Fabrication shops that weld brackets, frames and seat parts in batches need a six-axis industrial robot arm for MIG/MAG welding. It must follow seams around a fixture all shift, with little tending between wire changes. It stands on the floor among clamps and workpieces, so no loose cable near the torch may catch on them. Spatter, grinding dust and grease are normal.

The controller cabinet, with its 220 V servo drives, and the welding source stand apart. The arm carries its own wire supply, feeder and torch. After a power cut it must still know its position, and backup cells must be changeable without disconnecting the arm. If the torch strikes something, the arm must halt. A run past the range of a main axis should cost cheap parts, not a drive. This is a middle-priced product: buyers compare prices, but also expect years of service.

| Need | Target or limit |
|---|---|
| Volume | 300 a year |
| Reach, foot axis to wrist centre | 1400 mm |
| Payload at tool flange | 6 kg, centre of mass up to 70 mm ahead |
| Welding gear carried at the elbow | up to 10 kg |
| Speed, three main axes | at least 150°/s each |
| Speed, three wrist axes | at least 250°/s each, also together |
| Turn about the foot | at least 300° |
| Forearm roll / wrist bend / tool roll | at least ±160° / ±115° / ±300° |
| Repeatability | ±0.1 mm |
| Mass with welding gear and full spool | at most 200 kg |
| Floor fixing | four M16 bolts on a 250 mm square |
| Welding current | 350 A at 60 % duty |
| Wire | 1.2 mm, 15 kg spool, EN ISO 544 S300 |
| Safety | ISO 10218-1 |

## Design

**1. What loads the joints**

The worst case is the arm stretched out level. I estimate the masses as lower arm 19.5 kg, elbow 23.5, forearm 11 and wrist 4, plus 10 kg of gear and 6 kg of tool.

- J2: (19.5 × 0.29 + 23.5 × 0.69 + 10 × 0.63 + 11 × 1.04 + 4 × 1.31 + 6 × 1.47) × 9.81 ≈ 530 N m.
- J3, with the wrist about 10° below J3's level, its worst pose: (23.5 × 0.12 + 10 × 0.07 + 11 × 0.46 + 4 × 0.72 + 6 × 0.88) × 9.81 ≈ 164 N m.
- J4 and J5, wrist bent square: (6 × 0.215 + 4 × 0.06) × 9.81 ≈ 15 N m.
- J1's drive lifts no weight and works against inertia and friction; its bearing takes the tilting moment.

**2. Reach and where the wire rides**

The shoulder is 150 mm forward of J1, the lower arm is 580 long, and the wrist lies 650 forward of and 180 above J3. Reach is 150 + 580 + √(650² + 180²) = 1404 mm.

The 4.2 kg feeder sits at the elbow, in line with J4, so the torch cable runs straight into the forearm. A full spool beside it adds 15.6 kg and makes 20 kg, twice the limit. The spool therefore hangs on the turret, in a closed pan, and a conduit leads the wire up.

**3. A torch cable led through the arm**

A cable outside the forearm needs a loop for J4's turn, just where the fixtures are. I lead the 20 mm cable through the arm instead: a 25 mm bore at J4, 41 in the wrist and 50 in the flange. This rules out motors on the J4 and J6 axes.

Motors directly behind the J5 and J6 reducers also lose. Each is 110 mm long behind a reducer ending 68 mm from the centre, so the fork would be 2 × 178 = 356 mm wide. With the motors back in the forearm and belts in the fork arms, it is 190.

J6 is driven through a mitre pair on the J5 axis. The price is that J6's motor also turns when J5 moves.

**4. Drives**

Planetary reducers with 3 arc minutes of play would let the wrist move 0.00087 × 1404 = 1.2 mm. J1 to J3 get cycloidal reducers and J4 to J6 strain wave units, all with their own main bearings. Each motor has a brake.

| Axis | Motor, reduction | Rated / peak, N m | Top speed |
|---|---|---|---|
| J1 | 2 kW, 86/30 × 32.54 = 93 | 490 / 1225 | 175°/s |
| J2 | 2 kW, 121 | 600 / 1500 | 175°/s |
| J3 | 750 W, 121 | 167 / 412 | 185°/s |
| J4 | 400 W, 82/30 × 30 = 82 | 36 / 100 | 330°/s |
| J5 | 100 W, 80 | 18 / 54 | 360°/s |
| J6 | 100 W, 50 | 11 / 33 | 600°/s |

J2 holds the weight with about a tenth in hand, J3 with only 2 %. At 250°/s J5's motor turns at 3333 rpm. At constant power it then gives 0.32 × 3000/3333 × 80 × 0.7 = 16 N m, against 15. At 360°/s only 11 N m is continuous, so the fastest loaded moves use short-time torque.

J1's motor stands beside the axis, because the cables take the centre. J4's does the same.

**5. A lower arm on one side**

The lower arm bolts to the right of the shoulder and elbow, which leaves the left free for motors on the J2 and J3 axes. The offset twists it, so its back is a closed box, 50 mm deep at the waist with 7 mm skins. If all of J1's peak went into twist, shear would be 1 225 000 / (2 × 4600 mm² × 7) ≈ 19 MPa. At the edge of the 30 mm sight hole the stress can reach four times that, so fatigue there must be worked out. The same walls slit open would be about fifty times softer.

It is aluminium A356. In iron its roughly 11 kg casting would gain 18 kg and use up most of J2's margin. Base and turret add nothing to J2's load, so they are ductile iron.

Six M12 screws on a 100 mm circle join it to J2. Peak torque needs 1500 / 0.05 = 30 kN of friction. At 45 kN preload and 0.15 friction they give 40.

**6. Cables that twist and loop**

Ten cables and the gas hose rise loose through a 44 mm tube in J1 and a rubber boot. With 490 mm free, 165° of turn is 337° a metre, so the cables must be torsion types rated for 360.

Five of them and the hose go on as a trunk 33 mm across. At J2 and J3 a 330 mm loop hangs between clamps. Their centres lie 156 + 160 and 134 + 182 mm from the two axes, so neither pair can come more than 316 apart.

At J4 a divider keeps the five wrist leads away from the torch cable, and their twist goes into a loose coil in the forearm. A swivel in the torch and a slip ring for the collision switch let J6 turn without twisting the torch cable. At the ends of J5's range I estimate that cable's bend at 55 mm radius, which needs a life test. Moving cables commonly ask for seven diameters, here 140 mm, so one rated for 55 must be found first.

Two welding leads of 35 mm² share the current: 350 × √0.6 / 70 = 3.9 A/mm².

**7. Ends of travel**

J1 and J2 run into mild steel pins, 22 and 34 mm, in polyurethane sleeves. At full speed the pins bend and are renewed. I estimate J1's at 2400 N m, to be tested against the reducer's shock limit. After such a blow at J2, the reducer and trunk must also be inspected, and the torque that this reducer feels must be worked out before release. J3 has two buffers on a replaceable 7075 block, and J5 has one in the fork. J4 and J6 have only the controller's limits.

**8. Supply and backup**

Two coded connectors, gas and welding current enter at the rear of the base. The backup cells sit on a small hatch of their own, so the connectors stay plugged.

**Making, at 300 a year**

- Base, turret, lower arm, elbow, forearm, side covers and wrist housing: sand cast, all but the covers and the wrist housing round cores, and machined, since this volume hardly repays metal dies. Their walls carry draft, and heavy bosses need risers or chills.
- Plates, brackets, shims and gaskets: laser cut, bent where needed.
- Tubes, rings, flange, pulleys, torch insulator and pins: turned. Gear cover and J3 stop block: milled. Spur gears: hobbed, hardened and ground.
- Spool pan and lid: thermoformed ABS. Harness clamps, cable guide and wire outlet: injection moulded.
- Boot and harness inserts: moulded chloroprene. J4 divider: printed PA12.
- Bought: motors, reducers, bearings, seals, belts, feeder, torch and collision mount. The mitre gears are made to drawing. The reducers' seats must be checked against supplier drawings before patterns are cut.

**Assembly and service**

1. Build the J1 reducer into the turret, set it over the cable tube, and bolt it from inside the base.
2. Fit the J1 motor, then J2's reducer, motor and stop. Bolt on the lower arm, then the elbow with its J3 drive.
3. On the bench, build the wrist into the forearm, shim the mitre gears, lay the leads and fit the belts.
4. Join forearm to elbow from the gear room. Add wheel, cover, cable tube, divider and J4 motor.
5. Pull the trunk, close clamps and covers, then fit the spool holder and torch.
6. Set each axis to zero with a gauge blade in its paired notches. Grease plugs and motors stay reachable from outside or under covers, J2's drain plug once the spool holder is off.

**Check against the brief**

- Reach: met, 1404 mm.
- Payload and elbow gear: to be tested. On estimated masses J2 holds 530 of its 600 N m and J5 15 of 18, but J3 holds 164 of 167, which is closer than the masses are known. The links must be weighed first.
- Main axis speeds: met, 175°/s or more.
- Wrist speeds: met, also together. With J5 at 250°/s, J6 keeps 350. With full payload J5 then has 16 N m against 15, so its motor's heating is to be tested.
- Ranges: met. Foot 330°, forearm ±180°, bend ±130°, tool ±360°.
- Repeatability: to be tested. J1's gears have up to 0.24 mm of play, which is 0.24 / 86 / 32.54 × 1404 = 0.12 mm at the wrist, or ±0.06. That leaves little for the rest: one arc minute in J1's reducer, usual for its kind, would add 0.41 mm. That alone is ±0.2, so J1 needs a reducer with less play as well as closer gears, unless a test shows that approaching each point from the same side, as ISO 9283 does, takes the play up.
- Mass: not shown yet. I estimate 150 + 26 = 176 kg, or 182 with the full 10 kg of gear, against 200; the castings must be weighed.
- Floor fixing: met, with four 18 mm holes on a 250 mm square. J2's peak torque and the arm's push at shoulder height tilt the base with about 2500 N m, which puts up to 2500 / 0.354 = 7 kN on a bolt when the arm points over a corner.
- Welding current: sized for 350 A; heating to be tested.
- Wire spool: met, with about 4 mm around a 305 mm spool.
- Position memory and cell change: met. Two cells on the hatch keep the encoders' turns, and are changed with control power on.
- No loose cable near the torch: still open. Ahead of the elbow the torch cable lies open only between the fork arms, and the collision switch has a short lead beside its mount, which needs a guard that isn't in the model yet. How far the torch cable swings out at full bend is to be tested.
- Halt on collision, overrun at full speed, resistance to spatter, dust and grease, and ISO 10218-1: to be tested. The standard also asks for a risk assessment.
- Years of service: no proof so far; reducer, bearing and cable life must be calculated for a welding cycle.
- Volume: the processes suit 300 a year. Price: not costed.
- Trade-off: a 50 mm bore in an 88 mm flange leaves no room for an ISO 9409-1 pattern, so each tool needs an adapter.

design.py (build123d, millimetres) builds the pieces and their assembly, and ends with product, the parts list, where each made piece names the folder of its shop programs. Its other words: bodies: what moves as one, the first standing still; joins: how the copies of a body hold; joints: a tree, each at 0 in the pose drawn; stops: copies that meet at the end of a range; couples: gears, screws, belts and cables; cables: drawn only; order: each copy with the way it comes from, and how far; show: about six seconds of the product at work; stands: false if it is held, hung or bolted down; mounted: what a wall, door or bench holds; yearly: how many are made in a year; spec: the ratings, loads, sizes and flows of such a product; drives: what moves each axis; tools: tool points with their payload. Part 1 of 7:

FILE: design.py
"""Six-axis arc welding robot with a hollow wrist: 1400 mm reach, 6 kg payload.

Each link is drawn in its own frame: x forward, y to the robot's left, z up, the origin on its axis.
"""

import math
from functools import cache
from typing import NamedTuple

from build123d import *


WAYS = {"+X": (1, 0, 0), "-X": (-1, 0, 0), "+Y": (0, 1, 0), "-Y": (0, -1, 0), "+Z": (0, 0, 1), "-Z": (0, 0, -1)}
PITCH = {3: 0.5, 4: 0.7, 5: 0.8, 6: 1, 8: 1.25, 10: 1.5, 12: 1.75, 16: 2}
TAP_DRILL = {3: 2.5, 4: 3.3, 5: 4.2, 6: 5, 8: 6.8, 10: 8.5, 12: 10.2, 16: 14}
CLEAR = {3: 3.4, 4: 4.5, 5: 5.5, 6: 6.6, 8: 9, 10: 11, 12: 13.5, 16: 17.5}
HEAD = {3: 5.5, 4: 7, 5: 8.5, 6: 10, 8: 13, 10: 16, 12: 18, 16: 24}
CENTRE = [(0, 0)]


def polar(radius, angle, about=(0, 0)):
    return about[0] + radius * math.cos(math.radians(angle)), about[1] + radius * math.sin(math.radians(angle))


def ring(diameter, count, start=0, about=(0, 0)):
    return [polar(diameter / 2, start + 360 * k / count, about) for k in range(count)]


def grid(across, along):
    return [(u, v) for u in across for v in along]


def about(size, middle=0):
    return middle - size / 2, middle + size / 2


def spot(way, level, point=(0, 0)):
    """A place on a face that looks along way, its z pointing out; point holds the other two coordinates in x, y, z order."""
    origin = list(point)
    origin.insert("XYZ".index(way[1]), level)
    return Location(Plane(origin, (0, 1, 0) if way[1] == "X" else (1, 0, 0), WAYS[way]))


class Holes(NamedTuple):
    """Like holes in one face: lead is the chamfer at the mouth; a thread's depth is its full-thread length, and fine its pitch if that is not the coarse one."""

    way: str
    level: float
    points: list
    d: float
    depth: float
    lead: float = 0
    thread: bool = False
    through: bool = False
    fine: float = 0

    def places(self, lift=0):
        return [spot(self.way, self.level, point) * Pos(0, 0, lift) for point in self.points]

    @property
    def pitch(self):
        return self.fine or PITCH[self.d]

    @property
    def tap_drill(self):
        return self.d - self.fine if self.fine else TAP_DRILL[self.d]

    @property
    def drilled(self):
        return self.depth if self.through or not self.thread else self.depth + math.ceil(3 * self.pitch)


def tapped(way, level, points, m, depth, through=False):
    return Holes(way, level, points, m, depth, thread=True, through=through)


def passing(way, level, points, d, depth, lead=0):
    return Holes(way, level, points, d, depth, lead, through=True)


# Screw plugs after DIN 908 close the grease ports: the collar is tightened on a machined face, and squeezes a captive sealing ring there
PLUG_PITCH, PLUG_COLLAR = {8: 1, 5: 0.8}, {8: (12, 4), 5: (8, 3.5)}


def plug_seats(way, level, points, m, depth=1):
    """Spot faces for the plugs' collars."""
    return Holes(way, level, points, PLUG_COLLAR[m][0] + 2, depth)


def ports(way, level, points, m, depth):
    return Holes(way, level, points, m, depth, thread=True, through=True, fine=PLUG_PITCH[m])


def ports_in(faces, m, wall):
    """The ports in spot faces, through what these leave of the wall."""
    return ports(faces.way, faces.level - sum(WAYS[faces.way]) * faces.depth, faces.points, m, wall - faces.depth)


def dowelled(way, level, point, d):
    """The reamed hole that half of a dowel, two diameters long, is pressed into."""
    return Holes(way, level, [point], d - PIN_PRESS, d + 1)


def dowel_room(way, level, point, d):
    """The hole that slips over the dowel's other half."""
    return Holes(way, level, [point], d + PIN_PLAY, d + 1)


class Notch(NamedTuple):
    """Half of an axis's zero mark: a slot in a face, from its open end inward. At zero one gauge blade enters both halves."""

    way: str
    level: float
    ends: list
    depth: float = 3
    width: float = 3


class Groove(NamedTuple):
    """A groove in a face for an O-ring of that bore."""

    way: str
    level: float
    at: tuple
    bore: float
    width: float = 2.5
    depth: float = 1.5


# ---- Axes
SHOULDER_X, SHOULDER_Z = 150, 450
ARM_LENGTH = 580
ELBOW_RISE = 180
FOREARM_LENGTH = 650
FLANGE_X = 145
POSE = {"J1": 32, "J2": -4, "J3": -2, "J4": -13, "J5": 27, "J6": 0}
TRAVEL = {"J1": (-165, 165), "J2": (-85, 155), "J3": (-170, 83), "J4": (-180, 180), "J5": (-130, 130), "J6": (-360, 360)}
DRAFT = 1.2
PILOT_PLAY, LARGE_PLAY = 0.04, 0.08  # off the diameter of spigots, and of those over 100
CAST_ROUND = 4
RING_PLAY, PIN_PLAY, PIN_PRESS = 0.02, 0.02, 0.02  # outer bearing rings slide in their seats, H7; a dowel slips into one part and is pressed into the other
SHAFT_PRESS, SEAL_PRESS = 0.01, 0.3  # on shafts under a bearing, k5, and on the rubber case of a DIN 3760 seal
SEAL_CONE = (3.6, 5)  # off the diameter, and the length, of a 20 degree lead-in for a seal's lip, DIN 3760
WASHER = {5: (5.3, 10, 1), 10: (10.5, 20, 2), 12: (13, 24, 2.5)}  # ISO 7089
SHOULDER = (SHOULDER_X, SHOULDER_Z)


def spigot(bore):
    return bore - (LARGE_PLAY if bore > 100 else PILOT_PLAY)


# ---- Bought drives
class Servo(NamedTuple):
    frame: float
    corner: float
    flange: float
    stator: float
    brake: float
    cap_d: float
    cap: float
    pilot_d: float
    pilot: float
    pcd: float
    screw: int
    shaft_d: float
    shaft: float
    key: float
    socket_d: float
    socket: float
    grams: tuple

    @property
    def length(self):
        return self.stator + self.brake + self.cap


SERVO_130 = Servo(130, 17, 12, 112, 42, 96, 32, 110, 6, 145, 8, 22, 50, 6, 30, 14, (5000, 1600, 1500, 400))
SERVO_80 = Servo(80, 11, 8, 88, 38, 72, 24, 70, 3, 90, 6, 19, 35, 6, 18, 7, (1950, 600, 700, 150))
SERVO_60 = Servo(60, 9, 7, 74, 30, 54, 20, 50, 3, 70, 5, 14, 30, 5, 14, 6, (1050, 330, 380, 100))
SERVO_40 = Servo(40, 4, 6, 60, 30, 38, 20, 30, 2.5, 46, 4, 8, 25, 0, 9, 4, (360, 100, 180, 60))


class Cycloidal(NamedTuple):
    """z = 0 on the seat of the case's flange; the output face lies at z = out."""

    flange_d: float
    flange: float
    spigot_d: float
    spigot: float
    nose: float
    carrier_d: float
    back: float
    out: float
    bore: float
    case_bolts: tuple
    out_bolts: tuple
    face_ring: float
    ratio: float


J1_RV = Cycloidal(222, 22, 182, 16, 38, 150, 20, 47, 66, (208, 8, 8), (120, 8, 10), 94, 32.54)
J2_RV = Cycloidal(190, 22, 160, 20, 32, 140, 28, 40, 36, (175, 16, 8), (100, 6, 12), 50, 121)
J3_RV = Cycloidal(145, 20, 124, 18, 32, 105, 25, 40, 24, (134.5, 16, 6), (72, 6, 10), 38, 121)
O_CORD = 2


def case_ring(rv, about=(0, 0)):
    return ring(*rv.case_bolts[:2], 180 / rv.case_bolts[1], about)


def output_ring(rv, about=(0, 0)):
    return ring(*rv.out_bolts[:2], 0, about)


def case_dowel(rv, about=(0, 0)):
    """Its place, between two screws, and its diameter."""
    return polar(rv.case_bolts[0] / 2, 0, about), rv.case_bolts[2]


def output_dowel(rv, about=(0, 0), hand=1):
    return polar(rv.out_bolts[0] / 2, hand * 180 / rv.out_bolts[1], about), rv.out_bolts[2] - 2


def motor_ring(servo, about=(0, 0)):
    return ring(servo.pcd, 4, 45, about)


# ---- The trunk from the base to the elbow, a round bundle: each cable's diameter and its angle in the bundle
TRUNK_D = 33
TRUNK = {"welding 1": (12, 40), "gas": (6, 90), "welding 2": (12, 140), "power": (13, 236), "signal": (10, 320), "arm earth": (4, 358)}
# Each clamp squeezes a rubber insert that has a hole for every cable, smaller than the cable by the grip
INSERT_SIZE, INSERT_ROUND, INSERT_LENGTH, INSERT_RIB, LEAD_GRIP, INSERT_MOUTH = 36, 8, 18, (1, 4), 0.4, 0.4
CLAMP_SIZE, CLAMP_ROOF, CLAMP_PITCH, CLAMP_GRIP, CLAMP_SQUEEZE, CLAMP_DRAFT = (60, 14), 7, 48, 32, 1, 0.6
CLAMP_HOLES = grid(about(CLAMP_PITCH), [0])
CLAMP_BEVEL, CLAMP_LEAN = 0.8, 4.5  # a bevel round both ends of the insert's room widens toward the feet, so that the mould's halves shut at that angle
INSERT_MIDDLE = (INSERT_SIZE - CLAMP_SQUEEZE) / 2
# Between two clamps a loop of 330 hangs free across J2 and across J3. Their faces come 302 apart at most, which leaves 28 of slack
J2_LOOP_REACH, J3_LOOP_REACH, TONGUE_REACH = 160, 134, 182  # from the axis to the lower arm's two clamps, and to the elbow's


def in_trunk(name, turn=0):
    d, angle = TRUNK[name]
    return polar((TRUNK_D - d) / 2, angle + turn)


# ---- Base
FOOT, FOOT_T, FOOT_R = 300, 20, 25
BASE_D, BASE_TOP, BASE_WALL = 244, 165, 9
NECK_W, BOX_W, BOX_FRONT, BOX_REAR = 208, 266, -147, -202
BASE_DECK, BASE_ROOF = 143, 153  # undersides
BASE_SEAT_D, BASE_BOSS = 190, 3
LUG_X, LUG_W, LUG_REACH, LUG_UNDER = -12, 40, 156, 128
SHOULDER_TOP = BASE_TOP - BASE_BOSS
BASE_FLOOR, FLOOR_MOUTH_D, FLOOR_PLATE_D, FLOOR_PLATE_T = 16, 196, 226, 3
FLOOR_RECESS = Holes("-Z", 0, CENTRE, FLOOR_PLATE_D + 2, 7.5)
FLOOR_THREADS = tapped("-Z", FLOOR_RECESS.depth, ring(212, 8, 22.5), 5, BASE_FLOOR - FLOOR_RECESS.depth, True)
STOP_AT, STOP_LUG_W, STOP_LUG_Z = (140, 0), 52, (98, 149)
STOP_PIN_D, STOP_PIN_LENGTH, STOP_SLEEVE_D, STOP_SLEEVE_PRESS = 22, 90, 36, 0.4
STOP_SEAT = Holes("+Z", STOP_LUG_Z[1], [STOP_AT], STOP_SLEEVE_D + 4, 3)
STOP_BORE = Holes("+Z", STOP_SEAT.level - STOP_SEAT.depth, [STOP_AT], STOP_PIN_D, 40, 0.5)
STOP_THREAD = tapped("+X", STOP_AT[0] + STOP_LUG_W / 2, [(0, STOP_BORE.level - 28)], 6, (STOP_LUG_W - STOP_PIN_D) / 2, True)
WINDOW_W, WINDOW_H, WINDOW_Z = 232, 130, 82
FLOOR_BOLT_SQUARE = 250
FLOOR_HOLES = passing("+Z", FOOT_T - 2, grid(*[(-FLOOR_BOLT_SQUARE / 2, FLOOR_BOLT_SQUARE / 2)] * 2), 18, FOOT_T - 2)  # M16 anchors
FLOOR_SEATS = Holes("+Z", FOOT_T, FLOOR_HOLES.points, 32, FOOT_T - FLOOR_HOLES.level)
JACK_THREADS = tapped("+Z", FOOT_T, grid((-80, 80), (-135, 135)), 10, FOOT_T, True)  # for levelling screws
LIFT_THREADS = tapped("+Z", SHOULDER_TOP, grid([LUG_X], (-143, 143)), 10, 20)  # DIN 580 eye bolts M10, 45 across, turn clear of the drum
BASE_MARK = Notch("+Z", SHOULDER_TOP, [(0, -LUG_REACH - 4), (0, -108)])
J1_PILOT = Holes("+Z", BASE_TOP, CENTRE, J1_RV.carrier_d, 4, 0.5)
J1_OUT = BASE_TOP - J1_PILOT.depth
J1_OUT_DOWEL = dowelled("+Z", J1_OUT, *output_dowel(J1_RV, hand=-1))
J1_SUMP = Holes("+Z", J1_OUT, CENTRE, 86, 3)  # gathers the grease that has passed the reducer
J1_DRAIN = tapped("-Z", BASE_DECK, [polar(38, 157.5)], 6, J1_OUT - J1_SUMP.depth - BASE_DECK, True)
J1_TUBE_D, J1_TUBE_BORE, J1_TUBE_COLLAR, J1_TUBE_TOP = 50, 44, (56, 5), 305
J1_TUBE_SEAT = passing("-Z", BASE_DECK, CENTRE, J1_TUBE_D + 1, J1_DRAIN.depth, 1)
J1_TUBE_PRESS = 0.05
BUSH_BORE, BUSH_LIP = 42, 2
# The eleven cables in the J1 tube, each with its diameter and its place where it leaves through the boot
TRUNK_IN_J1 = {"welding 1": (-13.5, -4), "gas": (-13.5, 7), "welding 2": (-2.5, 6.5), "power": (6.5, -5.5), "signal": (-3.5, -15), "arm earth": (-12.5, -14)}
IN_J1 = {"J2 encoder": (6, (17.5, -2.5)), "J2 power": (9, (15, 6.5)), "J1 power": (9, (7, 14.5)), "J1 encoder": (6, (-3, 17.5)), "turret earth": (4, (-10.5, 15.5)),
         **{name: (TRUNK[name][0], at) for name, at in TRUNK_IN_J1.items()}}
J1_OUT_HOLES = passing("-Z", BASE_DECK, output_ring(J1_RV), CLEAR[10], J1_OUT - BASE_DECK)
J1_OUT_FACE = Holes("-Z", BASE_DECK - 2, CENTRE, 144, 2)
EARTH_ANGLE, LUG_T = 202.5, 1
EARTH_THREAD = tapped("-Z", BASE_DECK, [polar(41, EARTH_ANGLE)], 5, 9)
GASKET_T, GASKET_SQUEEZE, PLATE_T = 1.5, 0.3, 4
PLATE_W, PLATE_H, PLATE_Z = 256, 154, 82
PLATE_THREADS = tapped("-X", BOX_REAR, grid((-120, -68, 50, 120), (11, 152)), 5, 10)
PLATE_BACK = BOX_REAR - GASKET_T + GASKET_SQUEEZE
PLATE_FACE = PLATE_BACK - PLATE_T
CONNECTOR_AT = [(-38, 72), (-94, 72)]
CONNECTOR_CUTOUT, CONNECTOR_HOLES, CONNECTOR_FLANGE = (35, 82), (32, 103), 4  # size 16B bulkhead housing
CONNECTOR_THREADS = tapped("-X", PLATE_FACE, [(y + a * CONNECTOR_HOLES[0] / 2, z + b * CONNECTOR_HOLES[1] / 2) for y, z in CONNECTOR_AT for a, b in grid((-1, 1), (-1, 1))], 4, PLATE_T, True)
FITTING_HOLES = passing("-X", PLATE_FACE, grid([7], (43, 70, 97)), 10.2, PLATE_T)
VENT_HOLE = passing("-X", PLATE_FACE, [(94, 130)], 10.2, PLATE_T)
WELD_HOLE = passing("-X", PLATE_FACE, [(100, 48)], 22.2, PLATE_T)
WELD_THREADS = tapped("-X", PLATE_FACE, [(WELD_HOLE.points[0][0], WELD_HOLE.points[0][1] + v) for v in (-24, 30)], 4, PLATE_T, True)
# Behind the welding socket a bracket carries a twin clamp, DIN 3015-3, which takes the J1 twist off the socket's stud; the leads' lugs are sleeved
RELIEF_T, RELIEF_BEND, RELIEF_Y, RELIEF_Z, RELIEF_W = 4, 4, (82, 114), (62, 102), 30
WELD_STUD, RELIEF_HEADING, RELIEF_REACH = (PLATE_FACE + 24, WELD_HOLE.points[0][0]), -45, 70
RELIEF_AT = polar(RELIEF_REACH, RELIEF_HEADING, WELD_STUD)
RELIEF_THREADS = tapped("-X", PLATE_FACE, grid((RELIEF_Y[0] + 7, RELIEF_Y[1] - 7), [RELIEF_Z[1] - 8]), 5, PLATE_T, True)
TWIN_SIZE, TWIN_PITCH, TWIN_COVER = (30, 36, 27), 20, 3
TWIN_THREAD = tapped("-Z", RELIEF_Z[0], [RELIEF_AT], 6, RELIEF_T, True)
BOARD_W, BOARD_H, BOARD_T, BOARD_AT, SPACER = 56, 92, 1.6, (49, 82), 10
BOARD_HOLES = grid((-23, 23), (-41, 41))
CELL_X, CELL_PINS = (-3, 16), 52  # two AA holders
CELL_HOLES = [(x + way * 6, way * 23.25) for x in CELL_X for way in (1, -1)]
# The board comes out on a hatch of its own, so that the cells are changed with the connectors undisturbed
HATCH_SIZE, HATCH_WINDOW, HATCH_T = (66, 120), (BOARD_W + 2, BOARD_H + 4), 3
HATCH_BACK = PLATE_FACE - GASKET_T + GASKET_SQUEEZE
HATCH_THREADS = tapped("-X", PLATE_FACE, grid(about(44, BOARD_AT[0]), about(108, BOARD_AT[1])), 4, PLATE_T, True)
BOARD_THREADS = tapped("+X", HATCH_BACK, [(BOARD_AT[0] + u, BOARD_AT[1] + v) for u, v in BOARD_HOLES], 3, HATCH_T, True)

# ---- Turret
DRUM_D, SKIRT_Z = 236, 172
DECK_UNDER, DECK_TOP, PAD_TOP = 234, 297, 300
DECK_LEFT, DECK_REAR, DECK_TAIL, DECK_WALL = 164, -141, -75, 10
ROOM_FLOOR, ROOM_ROOF, ROOM_BOSS = 245, 284, (96, 274)
J1_SEAT = J1_OUT + J1_RV.out
J1_MODULE, J1_PINION_TEETH, J1_WHEEL_TEETH = 2, 30, 86
J1_MOTOR_ANGLE = 125
J1_MOTOR_AT = polar(J1_MODULE * (J1_PINION_TEETH + J1_WHEEL_TEETH) / 2, J1_MOTOR_ANGLE)
J1_WHEEL_Z, J1_WHEEL_W, J1_WHEEL_WEB, J1_WHEEL_RIM = 252, 18, 10, 150
J1_SLEEVE_D, J1_SLEEVE_BORE = 60, 53
J1_WHEEL_HOLES = passing("+Z", J1_WHEEL_WEB, ring(78, 6), CLEAR[6], J1_WHEEL_WEB)
BEARING_6812, SEAL_J1 = (60, 78, 10), (50, 65, 8)
SKIRT_BORE = Holes("-Z", SKIRT_Z, CENTRE, J1_RV.flange_d + 2, J1_SEAT - SKIRT_Z, 1)
J1_SPIGOT_BORE = Holes("-Z", J1_SEAT, CENTRE, J1_RV.spigot_d, J1_RV.spigot + 2, 1)
J1_CASE_THREADS = tapped("-Z", J1_SEAT, case_ring(J1_RV), 8, 16)
J1_CASE_DOWEL = dowelled("-Z", J1_SEAT, *case_dowel(J1_RV))
SKIRT_MARK = Notch("-Z", SKIRT_Z, [(0, -DRUM_D / 2 - 4), (0, 3 - SKIRT_BORE.d / 2)])
J1_BEARING_SEAT = Holes("-Z", ROOM_BOSS[1], CENTRE, BEARING_6812[1] + RING_PLAY, BEARING_6812[2], 0.5)
J1_BEARING_RELIEF = Holes("-Z", J1_BEARING_SEAT.level + J1_BEARING_SEAT.depth, CENTRE, BEARING_6812[1] - 8, 2)
J1_SEAL_SEAT = Holes("+Z", PAD_TOP, CENTRE, SEAL_J1[1], SEAL_J1[2] + 1, 0.5)
J1_TUBE_HOLE = passing("+Z", PAD_TOP - J1_SEAL_SEAT.depth, CENTRE, J1_TUBE_D + 6, 6)
# A rubber boot turns with the turret and shuts the J1 tube against spatter and dust; its flange is cut back beside the J1 motor
BOOT_D, BOOT_WALL, BOOT_H, BOOT_ROOF, BOOT_FLANGE, BOOT_EAR, BOOT_FLAT = 58, 2.5, 13, 3, 3, 14, 29.5
BOOT_THREADS = tapped("+Z", PAD_TOP, grid((-42, 42), [0]), 5, 8)
BOOT_GRIP, BOOT_CLAMP_T, BOOT_CLAMP_GAP = BOOT_FLANGE - GASKET_SQUEEZE, 3, 44
J1_MOTOR_BORE = passing("+Z", PAD_TOP, [J1_MOTOR_AT], SERVO_130.pilot_d, PAD_TOP - ROOM_ROOF + 1)
J1_MOTOR_GLAND = Holes("+Z", PAD_TOP, [J1_MOTOR_AT], SERVO_130.pilot_d + 1.6 * O_CORD, 2.7, 0.5)
CORNER_BOSS_X, CORNER_BOSS_Y, CORNER_BOSS_TOP = (-81, -57), (-86, -110), 318
TURRET_EARTH = tapped("+Z", CORNER_BOSS_TOP, [(sum(CORNER_BOSS_X) / 2, sum(CORNER_BOSS_Y) / 2)], 5, 9)
J1_MOTOR_THREADS = tapped("+Z", PAD_TOP, motor_ring(SERVO_130, J1_MOTOR_AT), 8, 16)
J1_PORT_SEATS = plug_seats("+Y", DECK_LEFT, grid((-88, -44), [260]), 8)
J1_PORTS = ports_in(J1_PORT_SEATS, 8, DECK_WALL + 2)
DOG_X, DOG_W, DOG_Z = -154, 26, (174, 200)  # the rib that meets the J1 stop
HOUSING_D, HOUSING_LEFT, HOUSING_RIGHT, HOUSING_ROUND = 216, -28, -125, 7
BUTTRESS_LEFT, BUTTRESS_TOP = -48, (52, 412)
EYE_R, EYE_RISE, EYE_T = 20, 128, 26
TUBE_BOSS_D, PEDESTAL_WALL = 70, 12
MOTOR_FACE, CASE_SEAT = -35, -98  # at J2 and J3 alike
ARM_FACE = CASE_SEAT - J2_RV.out
SEAL_J2, SEAL_J3 = (40, 55, 8), (32, 47, 7)
J2_WALL = -60
J2_RECESS = Holes("+Y", HOUSING_LEFT, [SHOULDER], 184, HOUSING_LEFT - MOTOR_FACE)
J2_ARC_R, J2_ARC_W, J2_ARC_ANGLE, J2_ARC_DEEP, J2_ARCS = 85, 10, 44, 10, (0, 90, 180, 270)  # curved pockets round the motor
J2_MOTOR_BORE = Holes("+Y", MOTOR_FACE, [SHOULDER], SERVO_130.pilot_d, SERVO_130.pilot + 1, 0.5)
J2_SEAL_SEAT = Holes("+Y", MOTOR_FACE - J2_MOTOR_BORE.depth, [SHOULDER], SEAL_J2[1], SEAL_J2[2] + 4, 0.5)
J2_SHAFT_HOLE = passing("+Y", J2_SEAL_SEAT.level - J2_SEAL_SEAT.depth, [SHOULDER], SEAL_J2[0] + 4, 8)
J2_MOTOR_THREADS = tapped("+Y", MOTOR_FACE, motor_ring(SERVO_130, SHOULDER), 8, 15)
J2_PORTS = ports("+Y", MOTOR_FACE, [polar(72, angle, SHOULDER) for angle in (90, 180)], 8, MOTOR_FACE - J2_WALL + CAST_ROUND)
J2_FLANGE_BORE = Holes("-Y", HOUSING_RIGHT, [SHOULDER], J2_RV.flange_d + 2, CASE_SEAT - HOUSING_RIGHT, 1)
J2_SPIGOT_BORE = Holes("-Y", CASE_SEAT, [SHOULDER], J2_RV.spigot_d, J2_RV.spigot + 2, 1)
J2_CASE_THREADS = tapped("-Y", CASE_SEAT, case_ring(J2_RV, SHOULDER), 8, 16)
J2_CASE_DOWEL = dowelled("-Y", CASE_SEAT, *case_dowel(J2_RV, SHOULDER))
HOUSING_MARK = Notch("-Y", HOUSING_RIGHT, [polar(r, 0, SHOULDER) for r in (HOUSING_D / 2 + 4, J2_FLANGE_BORE.d / 2 - 3)])
# The J2 stop is a mild steel pin in a polyurethane sleeve, which the lower arm meets with one wall or the other. Struck at full speed it bends, and is then renewed
J2_STOP_AT, J2_STOP_D, J2_STOP_LENGTH, J2_STOP_WALL = (74, 348), 34, 90, 8
J2_BUFFER = (64, 33, 40)  # diameter, bore, length: it is stretched over the pin
J2_STOP_BORE = Holes("-Y", HOUSING_RIGHT, [J2_STOP_AT], J2_STOP_D, 48, 0.5)
J2_STOP_GRIP = 32  # under the head of the screw that keeps the pin in, which so lies below the place where the pin bends
J2_BUFFER_THREAD = tapped("-Y", HOUSING_RIGHT + J2_STOP_BORE.depth, [J2_STOP_AT], 8, 15)
CLIP_D, CLIP_T, CLIP_REACH, CLIP_INSERT_LENGTH = 25, 1.5, 21, 16  # round a rubber insert for the four leads of the J1 and J2 motors
IN_CLIP = {"J1 encoder": (7.5, 0), "J1 power": (0, 5.5), "J2 encoder": (-7.5, 0), "J2 power": (0, -5.5)}
CLIP_MIDDLE = (CLIP_REACH, CLIP_D / 2 + CLIP_T)
CLIP_THREAD = tapped("+Y", HOUSING_LEFT, [(72, 328)], 5, 10)
TIE_HOLES = passing("+Y", BUTTRESS_LEFT, [(0, 315), (20, 336)], 8.5, DECK_WALL)  # hold the casting on the mill
EYE_HOLE = passing("-Y", HOUSING_RIGHT, [(SHOULDER_X, SHOULDER_Z + EYE_RISE)], 14, EYE_T)

# ---- Spool holder: the pan's frame has z along J2, outward, and x along the wire's way out
BRACKET_T, BRACKET_W, BRACKET_BEND, BRACKET_X = 10, 70, 12, 72  # it stands back from the lower arm by the stroke of the J2 stop
BRACKET_FOOT, BRACKET_RUN, BRACKET_END_R = 238, 296, 56
BRACKET_THREADS = tapped("-Y", HOUSING_RIGHT, grid(about(28, BRACKET_X), [254]), 10, 19)
EAR_AT, EAR_HEADING = (38, 342), 33  # the clamp at which the J2 loop begins
PAN_AT, PAN_Y, PAN_WALL, OUTLET_ANGLE = (SHOULDER_X, SHOULDER_Z + 25), -276, 2.8, 123
PAN_RIM_D, PAN_DEPTH, LID_DEPTH = 360, 108, 27
PAN_INSIDE = [(116, 0), (124, 12), (156, 14), (162, PAN_DEPTH)]  # radius and depth from the floor
LID_INSIDE = [(70, 0), (76, 5), (155, 7), (161, LID_DEPTH)]
RIM_RING, INSERT_HOLE = ring(346, 4), 6
LID_PINS, LID_SCREWS = RIM_RING[::2], RIM_RING[1::2]  # the lid hangs on two pins while its two thumb screws are turned
HUB_RING, PAN_RING, HUB_FOOT_D = ring(56, 4, 45), ring(92, 4), 72
SPOOL_D, SPOOL_W, SPOOL_BORE, SPOOL_Z = 300, 103, 50.5, 22  # EN ISO 544 S300 at its widest and tightest; pan and lid also clear its largest diameter, 305
SPOOL_PIN = Holes("-Z", SPOOL_Z, [(44.5, 0)], 10, 12)  # its driving hole
DUCT_D, DUCT_V, DUCT_Z, DUCT_X, DUCT_WALL = (67, 61), 138, 70, (24, 183), 3
COLLAR_D, COLLAR_END, CONDUIT_D, COLLAR_CONE = 90, 248, 6, 7
SADDLE_W, SADDLE_T, WEB_FOOT, GLUE_GAP = 30, 3.6, 8, 0.05
DUCT_ROUND = DUCT_WALL / 2  # in the outlet's inside corners; outside they are one wall larger
WIRE_HOLE_ANGLE, WIRE_HOLE_D = 57, 50  # wide enough for the wire from a full spool and an empty one

# ---- Lower arm
ARM_HUB_D, ARM_HEAD_D = 184, 146
ARM_FRONT = [(86, 20), (52, 330), (58, ARM_LENGTH)]
ARM_REAR = [(-72, 20), (-70, 330), (-58, ARM_LENGTH)]
ARM_INNER, ARM_WAIST, ARM_OUTER = ARM_FACE + 5, -160, -210
ARM_BACK, ARM_BEVEL, ARM_SKIN = -224, 39, 7  # behind its ribs the arm is a closed box with a bevelled back
ARM_SCOOP = (100, 230, 455, 510)  # where the waist begins, is full, and ends
ARM_WEB = (-174, -181)
ARM_WALL, ARM_RIB = 8, 7
ARM_RIBBED = (165, 325, 480)  # two crosses between these heights
ARM_MIDDLE = -8
ARM_SIGHT = passing("+Y", ARM_WEB[0], [(ARM_MIDDLE, ARM_RIBBED[1])], 30, ARM_WEB[0] - ARM_WEB[1])
HUB_FLOOR, HUB_POCKET_D, HEAD_POCKET_D, CORE_WINDOW = -163, 140, 110, 50
ELBOW = (0, ARM_LENGTH)
J2_PILOT = Holes("+Y", ARM_INNER, CENTRE, J2_RV.carrier_d, ARM_INNER - ARM_FACE, 0.5)
J3_PILOT = Holes("+Y", ARM_INNER, [ELBOW], J3_RV.carrier_d, ARM_INNER - ARM_FACE, 0.5)
J2_OUT_HOLES = passing("-Y", HUB_FLOOR + 2, output_ring(J2_RV), CLEAR[12], ARM_FACE - HUB_FLOOR - 2)
J3_OUT_HOLES = passing("-Y", HUB_FLOOR + 2, output_ring(J3_RV, ELBOW), CLEAR[10], ARM_FACE - HUB_FLOOR - 2)
J2_OUT_SEATS = Holes("-Y", HUB_FLOOR, J2_OUT_HOLES.points, WASHER[12][1] + 2, 2)
J3_OUT_SEATS = Holes("-Y", HUB_FLOOR, J3_OUT_HOLES.points, WASHER[10][1] + 2, 2)
J2_OUT_DOWEL, J3_OUT_DOWEL = dowelled("+Y", ARM_FACE, *output_dowel(J2_RV)), dowelled("+Y", ARM_FACE, *output_dowel(J3_RV, ELBOW))
ARM_DRAIN_SEATS = plug_seats("-Y", HUB_FLOOR, [CENTRE[0], ELBOW], 8, 2)  # grease leaves J2 and J3 on their output side
ARM_DRAINS = ports_in(ARM_DRAIN_SEATS, 8, ARM_FACE - HUB_FLOOR)
ARM_MARKS = [Notch("+Y", ARM_INNER, [(d / 2 + 4, z), (d / 2 - 10, z)]) for d, z in ((ARM_HUB_D, 0), (ARM_HEAD_D, ARM_LENGTH))]
ARM_CLAMP_SEAT, ARM_CLAMPS = ARM_BACK - 5, [(ARM_MIDDLE, J2_LOOP_REACH), (ARM_MIDDLE, ARM_LENGTH - J3_LOOP_REACH)]
ARM_CLAMP_THREADS = tapped("-Y", ARM_CLAMP_SEAT, [(x + u, z) for x, z in ARM_CLAMPS for u, v in CLAMP_HOLES], 5, ARM_BACK + ARM_SKIN - ARM_CLAMP_SEAT, True)
ARM_COVER_T, ARM_COVER_BEND, ARM_COVER_SLOPE = 1.5, 2, 60  # a hat section over the trunk
ARM_COVER_W, ARM_COVER_OPEN, ARM_COVER_H, ARM_COVER_Z = 92, 68, 40, (176, 376)
ARM_COVER_THREADS = tapped("-Y", ARM_BACK, grid(about(ARM_COVER_W - 11, ARM_MIDDLE), (ARM_COVER_Z[0] + 20, ARM_COVER_Z[1] - 20)), 4, ARM_SKIN, True)
ARM_EARTH = tapped("-Y", ARM_BACK, [(20, 400)], 5, ARM_SKIN, True)

# ---- Elbow
ELBOW_D, ELBOW_RIGHT, ELBOW_TOP = 160, -128, 85
SHELF_PAD, ELBOW_CHIN = (-58, 64), 45
J4_AXIS = (0, ELBOW_RISE)
BARREL_D, BARREL_REAR_D, BARREL_X = 198, 164, (120, 148, 190)
BARREL_FLANK = -104
J3_WALL = -56
J3_MOTOR_BORE = Holes("+Y", MOTOR_FACE, CENTRE, SERVO_80.pilot_d, SERVO_80.pilot + 1, 0.5)
J3_SEAL_SEAT = Holes("+Y", MOTOR_FACE - J3_MOTOR_BORE.depth, CENTRE, SEAL_J3[1], SEAL_J3[2] + 4, 0.5)
J3_SHAFT_HOLE = passing("+Y", J3_SEAL_SEAT.level - J3_SEAL_SEAT.depth, CENTRE, SEAL_J3[0] + 4, 8)
J3_MOTOR_THREADS = tapped("+Y", MOTOR_FACE, motor_ring(SERVO_80), 6, 14)
J3_PORTS = ports("+Y", MOTOR_FACE, [polar(52, angle) for angle in (180, 270)], 8, MOTOR_FACE - J3_WALL + CAST_ROUND)
ELBOW_EARTH = tapped("+Y", MOTOR_FACE, [(52, 0)], 5, 9)
J3_FLANGE_BORE = Holes("-Y", ELBOW_RIGHT, CENTRE, J3_RV.flange_d + 2, CASE_SEAT - ELBOW_RIGHT, 1)
J3_SPIGOT_BORE = Holes("-Y", CASE_SEAT, CENTRE, J3_RV.spigot_d, J3_RV.spigot + 2, 1)
J3_CASE_THREADS = tapped("-Y", CASE_SEAT, case_ring(J3_RV), 6, 13)
J3_CASE_DOWEL = dowelled("-Y", CASE_SEAT, *case_dowel(J3_RV))
ELBOW_MARK = Notch("-Y", ELBOW_RIGHT, [(J3_FLANGE_BORE.d / 2 - 3, 0), (ELBOW_D / 2 + 3, 0)])
# The J3 stop is an angle block on two screws and two dowels, with a buffer for each end of the range; block and buffers can be renewed
# At full speed with 6 kg the arm and the rotor bring 60 J: a buffer gives 8.5 under 14 kN, and each screw feels 20 kN at most of its 45 kN preload
J3_BUFFER, J3_BUFFER_STUD, J3_BUFFER_REACH, J3_BUFFER_Y = (40, 20), (8, 12), 108, -180
J3_STOP_X, J3_STOP_Z = (71, 91, 183), (40, 66, 81, 130)  # the upright leg's faces and the front end; the foot's edge, the level leg's faces and the top
J3_STOP_FOOT, J3_STOP_FOOT_X, J3_STOP_GRIP, J3_STOP_LINE, J3_STOP_ROUND = 20, 95, 14, 54, 10.5
J3_STOP_THREADS = tapped("-Y", ELBOW_RIGHT, grid((126, 152), [J3_STOP_LINE]), 12, 30)
J3_STOP_DOWELS = [dowelled("-Y", ELBOW_RIGHT, (x, J3_STOP_LINE), 12) for x in (107, 171)]
SHELF_T, SHELF_X, SHELF_Y = 8, (-74, 86), (-124, 96)
SHELF_THREADS = tapped("+Z", ELBOW_TOP, grid((-46, 54), (-114, -50)), 6, 15)
SHELF_TOP = ELBOW_TOP + SHELF_T
# The shelf's tongue is bent up to carry the clamp at which the J3 loop ends
TONGUE_X, TONGUE_ROOT, TONGUE_BEND, TONGUE_HEADING = (96, 158), (-60, -108), 12, 46
TONGUE_AT = polar(TONGUE_REACH, TONGUE_HEADING)
FEEDER_THREADS = tapped("+Z", SHELF_TOP, grid((-50, -8, 42), [22]), 6, SHELF_T, True)
JUNCTION_AT, JUNCTION_SIZE = (155, 138), (62, 84, 22)
JUNCTION_THREADS = tapped("-Y", BARREL_FLANK, grid([JUNCTION_AT[0] + 18], (JUNCTION_AT[1] - 34, JUNCTION_AT[1] + 34)), 4, 9)
J4_FILL_SEAT = plug_seats("-Y", BARREL_FLANK, [(148, ELBOW_RISE + 14)], 8, 1.5)
J4_FILL = ports_in(J4_FILL_SEAT, 8, 22)

# ---- J4 drive
J4_MODULE, J4_PINION_TEETH, J4_WHEEL_TEETH, J4_RATIO = 1.5, 30, 82, 30
J4_MOTOR_ANGLE, J4_LOBE = -35, 82
J4_MOTOR_AT = polar(J4_MODULE * (J4_PINION_TEETH + J4_WHEEL_TEETH) / 2, J4_MOTOR_ANGLE, J4_AXIS)
GEAR_COVER_T, GEAR_COVER_D = 8, 158
GEAR_ROOM_X, GEAR_ROOM_D = (134, 163), 170
GEAR_MOUTH = passing("-X", BARREL_X[0], [J4_AXIS], 128, GEAR_ROOM_X[0] - BARREL_X[0] + 1, 0.5)
PINION_POCKET = Holes("-X", BARREL_X[0], [J4_MOTOR_AT], 54, 28)
GEAR_COVER_THREADS = tapped("-X", BARREL_X[0], [polar(71, a, J4_AXIS) for a in (25, 85, 145, 205, 265)], 5, GEAR_ROOM_X[0] - BARREL_X[0], True)
# A hat-type strain wave unit of size 32: its teeth lie on a circle of 81.3, round a generator of 80 and inside the spline's twelve M5
J4_SPLINE_D, J4_SPLINE_PCD, J4_RING_D, J4_WAVE_D, J4_BORE, J4_NOSE_D = 113, 100, 150, 80, 55, 100
RING_D, RING_LENGTH, RING_BORE, RING_SPIGOT = 210, 44, 156, (170, 3)
RING_RECESS = Holes("+X", BARREL_X[2], [J4_AXIS], RING_SPIGOT[0], RING_SPIGOT[1] + 0.5, 0.5)
J4_PILOT = Holes("+X", RING_RECESS.level - RING_RECESS.depth, [J4_AXIS], J4_SPLINE_D, 4, 0.5)
J4_SEAT = J4_PILOT.level - J4_PILOT.depth
J4_SPLINE_DOWEL = dowelled("+X", J4_SEAT, (J4_SPLINE_PCD / 2, ELBOW_RISE), 5)
J4_SCREW_FACE = Holes("-X", GEAR_ROOM_X[1], [J4_AXIS], 116, 2)
J4_HUB_HOLE = passing("+X", J4_SEAT, [J4_AXIS], J4_WAVE_D + 4, J4_SEAT - GEAR_ROOM_X[1])
J4_SPLINE_HOLES = passing("+X", J4_SEAT, ring(J4_SPLINE_PCD, 12, 15, J4_AXIS), CLEAR[5], J4_SEAT - GEAR_ROOM_X[1] - 2)
J4_WHEEL_X, J4_WHEEL_W, J4_WHEEL_RECESS = 123, 14, 3
J4_WHEEL_RING = ring(69, 6)
J4_TUBE_D, J4_TUBE_BORE, J4_TUBE_FLANGE, J4_TUBE_END = 54, 48, (80, 5), 251
# A sleeve in the J4 tube parts the wrist's five leads from the torch cable. A rubber ring grips them at its rear, and they leave its front collar through belled holes:
# so they lie still in the tube, clear of its rim, and all the twist of J4 goes into their coil in the forearm
DIVIDER_D, DIVIDER_BORE, DIVIDER_PLAY, DIVIDER_NOSE = 29, 25, 0.4, (39, 272, 290)  # the nose's diameter, and where it begins and ends
DIVIDER_SEAT, DIVIDER_COLLARS, DIVIDER_HOLE, DIVIDER_BELL = (50, 15), (4, 12), 5, (7, 5)  # the tube's counterbore; the collars' lengths; a hole's mouth and that mouth's length
DIVIDER_MOUTH, GROMMET_T = J4_TUBE_END + 2, 6
J4_TUBE_RING = ring(71, 3, 90)
SEAL_J4, SEAL_TUBE = (150, 170, 10), (J4_TUBE_D, 70, 8)
RING_THREADS = tapped("+X", BARREL_X[2], ring(185, 8, 22.5, J4_AXIS), 5, 12)
RING_GRIP = 30

# ---- Forearm
ROOT_X, ROOT_D, ROOT_RIM = 236, 196, 10
SPINE = [(248, 72, 72), (282, 62, 61), (350, 58, 55), (430, 54, 45), (494, 50, 37)]  # x, half width, half height
POD_R, POD_DROP, POD_X = 53, -30, (330, 490)
WRIST = (FOREARM_LENGTH, 0)
FORK_ROOT, FORK_BOSS, FORK_INNER, TRAY_FLOOR, TRAY_RIM, COVER_OUT = 492, 48, 57, 64, 76, 95
FOREARM_WALL, COVER_WALL, COVER_ROUND = 7, 4, 10
TRAY_CAST = TRAY_FLOOR + 2  # the floor round the milled seats
CABLE_MOUTH_D = 56
J4_NOSE_BORE = Holes("-X", ROOT_X, CENTRE, J4_NOSE_D, 5, 0.5)
J4_OUT_THREADS = tapped("-X", ROOT_X, ring(136, 12, 15), 5, 11)
J4_OUT_RING = 30
J4_OUT_DOWEL = dowelled("-X", ROOT_X, (68, 0), 5)
ROOT_MARK = Notch("-X", ROOT_X, [(0, -ROOT_D / 2 - 4), (0, 8 - ROOT_D / 2)])
ROOT_BORE, TORCH_CABLE_D = J4_NOSE_D - 8, 20
# The torch cable runs in a guide tube, apart from the motors. The leads that pass J4 lie round it in a loose coil, which winds and unwinds as J4 turns
GUIDE_D, GUIDE_WALL, GUIDE_DRAFT, GUIDE_REAR, GUIDE_FLANGE = 54, 2.5, 1, 280, (66, 3)
GUIDE_THREADS = tapped("+X", FORK_ROOT, grid((-18, 18), [-38]), 4, FOREARM_WALL, True)
IN_J4 = {"J6 encoder": (60, 900), "J6 power": (120, 915), "J5 power": (180, 1060), "J5 encoder": (240, 1075), "earth": (300, 1090)}  # each lead's angle in the tube, and where it leaves the coil
LEAD_D, LEAD_R, COIL_R, COIL_X, COIL_PITCH = 4, 19.5, 36, 266, 26
LEAD_CLAMP_D, LEAD_CLAMP_T, LEAD_CLAMP_PRESS, LEAD_PITCH, LEAD_SLIT = 20, 10, 1, 8, 1
BLOCK_SIZE, BLOCK_AT, BLOCK_PITCH, BLOCK_RISE, LEAD_CLAMP_AT = (22, 26, 18), (25, 40), 15, 13, (60, 42)  # each motor's socket block and lead clamp, from the motor's axis
PULLEY_TEETH, BELT_PITCH, BELT_W, BELT_BACK = 20, 5, 9, 1.8  # HTD 5M
PULLEY_D, PULLEY_GROOVE, PULLEY_DEEP, PULLEY_FACE, PULLEY_HUB = 30.7, 3.1, 2.1, 10, (35, 5)
BELT_Y, WRIST_MOTOR_Z = 74.5, -49
BELT_LENGTH = {1: 600, -1: 700}  # J5 on the left, J6 on the right
WAVE_D, WAVE_FLANGE, WAVE_SEAT, WAVE_OUT, WAVE_OUT_D = 73, (90, 6), 62, 44, 42
WAVE_PCD, WAVE_OUT_PCD, WAVE_DOWEL_ANGLE = 82, 30, 30
WAVE_RING, WAVE_OUT_RING = ring(WAVE_PCD, 6), ring(WAVE_OUT_PCD, 6)
J5_RATIO, J6_RATIO = 80, 50
MOTOR_PLATE, MOTOR_PLATE_SLOTS, MOTOR_WINDOW = (80, 48, 4), grid((-33, 33), (-17, 17)), (54, 46)
PIGTAIL_NOTCH = ((-MOTOR_PLATE[0] / 2, -19.5), about(20))  # lets the motor's two flying leads into the tray
COVER_BOSSES = {(288, POD_DROP): 180, (366, POD_DROP + 43): 90, (490, POD_DROP + 43): 95, (490, POD_DROP - 43): 275, (590, 32): 100, (590, -55): 280}  # and the way to the wall
COVER_SCREWS = list(COVER_BOSSES)
COVER_BOSS_D, COVER_GRIP = 13, 12
CAP_AT, CAP_D, CAP_HOLE, CAP_LIP = (412, POD_DROP), 84, 70, 2.5
FOREARM_EARTH = tapped("+Y", TRAY_CAST, [(308, -50)], 5, TRAY_CAST - TRAY_FLOOR + FOREARM_WALL + 1, True)
EARTH_WAY = passing("+Y", TRAY_CAST, [(349, -2)], LEAD_CLAMP_D, FOREARM_EARTH.depth)  # for the earth lead's clamp
J5_BUFFER = (20, 21, 12)  # in the left arm of the fork, where the wrist's cheek meets it either way
J5_BUFFER_HOLE = passing("+Y", TRAY_CAST, [(FOREARM_LENGTH - 73, 0)], CLEAR[8], TRAY_CAST - FORK_INNER)
J5_MARK_R = POD_R + 1.5
FORK_MARK = Notch("-Y", -TRAY_RIM, [polar(r, 0, WRIST) for r in (J5_MARK_R + 6, J5_MARK_R)], TRAY_RIM - FORK_INNER, 6)


def flank(side):
    return "+Y" if side > 0 else "-Y"


def wrist_motor_at(side):
    centres = (BELT_LENGTH[side] - PULLEY_TEETH * BELT_PITCH) / 2
    return FOREARM_LENGTH - math.sqrt(centres**2 - WRIST_MOTOR_Z**2), WRIST_MOTOR_Z


def fork_holes(side):
    """What is machined in one arm of the fork."""
    way, (x, z) = flank(side), wrist_motor_at(side)
    return dict(
        seat=Holes(way, side * TRAY_RIM, [WRIST], WAVE_FLANGE[0] + 5, TRAY_RIM - WAVE_SEAT),
        bore=passing(way, side * WAVE_SEAT, [WRIST], WAVE_D, WAVE_SEAT - FORK_BOSS, 0.5),
        unit=tapped(way, side * WAVE_SEAT, [(FOREARM_LENGTH + u, v) for u, v in WAVE_RING], 4, 9),
        dowel=dowelled(way, side * WAVE_SEAT, polar(WAVE_PCD / 2, -side * WAVE_DOWEL_ANGLE, WRIST), 4),
        block=tapped(way, side * TRAY_CAST, grid(about(BLOCK_SIZE[0] - 10, x + BLOCK_AT[0]), [z + BLOCK_AT[1]]), 3, FOREARM_EARTH.depth, True),
        clamp=passing(way, side * TRAY_CAST, [(x + LEAD_CLAMP_AT[0], z + LEAD_CLAMP_AT[1])], LEAD_CLAMP_D, FOREARM_EARTH.depth),
        plate=tapped(way, side * TRAY_FLOOR, [(x + u, z + v) for u, v in MOTOR_PLATE_SLOTS], 4, FOREARM_WALL + 1, True),
        cover=tapped(way, side * TRAY_RIM, COVER_SCREWS, 4, 9),
    )


# ---- Wrist
CHEEK_R, CHEEK_Y, CHEEK_END, SLOT_Y, SLOT_END = 44, 46, 63, (-23, 27), 23
WRIST_WALL = 4  # between the slot and the greased room of the mitre gears
NECK_D, NECK_END, WRIST_D, WRIST_FRONT = 86, 86, 112, 112
WRIST_RING_GAP, WRIST_RING_END, WRIST_RING_GRIP = 0.2, 133, 13  # the gap lets the ring clamp the crossed roller bearing
WRIST_RING_LENGTH = WRIST_RING_END - WRIST_FRONT - WRIST_RING_GAP
BEARING_6811, CROSSED_ROLLER, SEAL_J6 = (55, 72, 9), (60, 90, 13), (70, 85, 8)

MITRE_MODULE, MITRE_TEETH, MITRE_FACE, MITRE_BACK = 1.5, 44, 6, 37
MITRE_BACKLASH, MITRE_BORE = 0.03, 16  # off each gear's teeth
SHIM_T = 0.5  # the fitter picks 0.3 to 0.8 to set the mitre gears' backlash and to take up the circlip's play
SPINDLE_BORE, SPINDLE_TAIL, TAIL_BEARING_X, ROLLER_X = 50, 38, 52, 105
CIRCLIP = (57, 2, 68)  # DIN 471 for 60: groove, thickness, outside
FLANGE_D, FLANGE_T, FLANGE_RECESS = 88, 11, (56, 4)
ROLLER_SEAT = Holes("+X", WRIST_FRONT, CENTRE, CROSSED_ROLLER[1], WRIST_FRONT - ROLLER_X, 0.5)
NECK_RELIEF = Holes("+X", ROLLER_X, CENTRE, 76, 41)
TAIL_SEAT = Holes("+X", ROLLER_X - NECK_RELIEF.depth, CENTRE, BEARING_6811[1] + RING_PLAY, ROLLER_X - NECK_RELIEF.depth - SLOT_END - WRIST_WALL, 1)
LINER_SEAT = passing("+X", SLOT_END + WRIST_WALL, CENTRE, 45, WRIST_WALL)
WRIST_RING_THREADS = tapped("+X", WRIST_FRONT, ring(101, 8, 22.5), 4, 8)
CHEEK_SEAT = Holes("-Y", -CHEEK_Y, CENTRE, BEARING_6811[1] + RING_PLAY, CHEEK_Y + SLOT_Y[0] - WRIST_WALL, 1)
END_CAP_SEAT = passing("-Y", SLOT_Y[0] - WRIST_WALL, CENTRE, 42, WRIST_WALL, 0.5)  # the J5 screws are driven through it
CHEEK_MARK = Notch("-Y", -CHEEK_Y, [(CHEEK_END + 5, 0), (J5_MARK_R, 0)], 2, FORK_MARK.width)
WRIST_PORT_SEATS = [plug_seats(way, side * CHEEK_R, [(40, -12)], 5, 2) for way, side in (("+Z", 1), ("-Z", -1))]  # grease in and out
WRIST_PORTS = [ports_in(faces, 5, 12) for faces in WRIST_PORT_SEATS]
J5_PILOT = Holes("+Y", CHEEK_Y, CENTRE, WAVE_OUT_D, CHEEK_Y - WAVE_OUT, 0.5)
J5_OUT_SEATS = Holes("-Y", SLOT_Y[1], WAVE_OUT_RING, WASHER[5][1] + 1, 6)
J5_OUT_HOLES = passing("+Y", WAVE_OUT, WAVE_OUT_RING, CLEAR[5], WAVE_OUT - SLOT_Y[1] - J5_OUT_SEATS.depth)
J5_OUT_DOWEL = dowelled("+Y", WAVE_OUT, polar(WAVE_OUT_PCD / 2, -WAVE_DOWEL_ANGLE), 5)
LINER_BORE, LINER_PRESS, LINER_PLAY, LINER_END = 41, 0.05, 0.5, 58
LINER_GROOVE = (46.6, (51, 53.65))  # for the ring that seals in the spindle's bore: root diameter and flanks
# A ring flange, as hollow wrists have: ISO 9409-1 has no size that leaves a 50 bore in 88, so each tool comes with its adapter
TOOL_THREADS = tapped("+X", FLANGE_X, ring(77, 6), 5, FLANGE_T, True)
TOOL_PIN = Holes("+X", FLANGE_X, [polar(38.5, 30)], 5 - PIN_PRESS, 7)
ADAPTER_T, ADAPTER_BORE, ADAPTER_GRIP = 14, 30, 8
MOUNT_RING = ring(50, 4, 45)
MOUNT_DOWEL = dowelled("+Z", ADAPTER_T, (25, 0), 4)
TORCH_KEY, TORCH_FLAT, SWIVEL_D, SWIVEL_LENGTH = (4, 1.5), 1, 23.5, 60
# In the flange's bore a slip ring takes the collision switch's pair from the torch cable, which stands still, to the mount, which turns
SLIP_D, SLIP_LENGTH, SLIP_SPIGOT, SLIP_SHAFT, SLIP_COLLAR, SLIP_FLAT = 46, 24, 4, 32, (44, 8), 1
SLIP_SEATS = Holes("+Z", ADAPTER_T, ring(39, 2, 90), 6, ADAPTER_T - ADAPTER_GRIP)  # for its two screws, under the mount's flange
SWITCH_HOLE = passing("+Z", ADAPTER_T, [(-21, 0)], 9, ADAPTER_T + FLANGE_RECESS[1] - 1)  # passes the lead with its plug
SWITCH_PLUG, SWITCH_SOCKET, SWITCH_AT, SLIP_SOCKET_AT = (6, 16), (34, 44), (-26.5, 0), (-17.5, 0)
MOUNT_LENGTH, TORCH_D, TORCH_STRAIGHT, TORCH_BEND, TORCH_NECK = 92, 24, 195, 18, 160

# ---- Gears: bore, width of the teeth, hub diameter and whole length
J1_PINION = (SERVO_130.shaft_d, 22, 40, 40)
J4_PINION = (SERVO_60.shaft_d, 12, 28, 22)
BACKLASH = 0.12
KEY_RISE = 2.5


# ======== Features
def contour(start, steps, lead=0.5, inside=False):
    """The (radius, z) outline through steps of (diameter, end), chamfered at each outer corner."""
    points, way = [], -1 if inside else 1
    for k, (d, end) in enumerate(steps):
        r = d / 2
        first = k == 0 or way * (d - steps[k - 1][0]) > 2 * lead
        last = k == len(steps) - 1 or way * (d - steps[k + 1][0]) > 2 * lead
        points += [(r - way * lead, start), (r, start + lead)] if first and lead else [(r, start)]
        points += [(r, end - lead), (r - way * lead, end)] if last and lead else [(r, end)]
        start = end
    return points


def turned(outside, inside=None, mode=Mode.ADD, axis="Z", centre=(0, 0)):
    """Revolves what lies between two (radius, length) outlines."""
    inside = inside or [(0, outside[0][1]), (0, outside[-1][1])]
    points = list(dict.fromkeys([*outside, *inside[::-1]]))
    place = spot("+" + axis, 0, centre)
    section = Face(Wire.make_polygon([(r, 0, z) for r, z in points]))
    revolve(section.moved(place), Axis(place), mode=mode)


def laid(sketch, axis, level):
    """The sketch's faces on the plane across axis; its two coordinates follow x, y, z order."""
    plane = {"X": Plane.YZ.offset(level), "Y": Plane.XZ.offset(-level), "Z": Plane.XY.offset(level)}[axis]
    return [face.moved(plane.location) for face in sketch.faces()]


def slab(sketch, axis, start, end, draft=0, mode=Mode.ADD, rounds=(0, 0)):
    """Extrudes a sketch from one level to another; with draft it narrows on the way; rounds are the radii of the edges at its two ends."""
    way = Vector(WAYS[("+" if end > start else "-") + axis])
    prisms = [Solid.extrude(face, way * abs(end - start)) for face in laid(sketch, axis, start)]
    if draft:
        parting = Plane(Vector(WAYS["+" + axis]) * start, z_dir=way)
        prisms = [prism.draft([face for face in prism.faces() if abs(face.normal_at().dot(way)) < 0.5], parting, draft) for prism in prisms]
    for level, radius in zip((start, end), rounds):
        prisms = [prism.fillet(radius, edges_on(prism, axis, level)) if radius else prism for prism in prisms]
    add(prisms, mode=mode)


def pocket(sketch, axis, mouth, floor, draft=2, radius=CAST_ROUND):
    """A cast pocket, drafted, with a round edge at its floor."""
    slab(sketch, axis, mouth, floor, draft, Mode.SUBTRACT, (0, radius))


def holes_alone(h, above=0):
    """The room that a group of Holes takes; above clears that much over their mouths."""
    r = h.d / 2
    wall = [(r + h.lead, above), (r + h.lead, 0), (r, -h.lead), (r, -h.depth)]
    if h.drilled > h.depth:
        wall += [(h.tap_drill / 2, -h.depth), (h.tap_drill / 2, -h.drilled)]
    points = list(dict.fromkeys([(0, above), *wall, (0, -h.drilled)]))
    cutter = Solid.revolve(Face(Wire.make_polygon([(x, 0, z) for x, z in points])), 360, Axis.Z)
    return [cutter.moved(place) for place in h.places()]


def cut(*groups):
    for holes in groups:
        add(holes_alone(holes), mode=Mode.SUBTRACT)


def sunk(feature):
    """The axis of a Notch or Groove, and the levels of its mouth and floor."""
    return feature.way[1], feature.level, feature.level - sum(WAYS[feature.way]) * feature.depth


def mark(*notches):
    for notch in notches:
        with BuildSketch(mode=Mode.PRIVATE) as slot:
            SlotCenterPoint([sum(pair) / 2 for pair in zip(*notch.ends)], notch.ends[0], notch.width)
        slab(slot.sketch, *sunk(notch), mode=Mode.SUBTRACT)
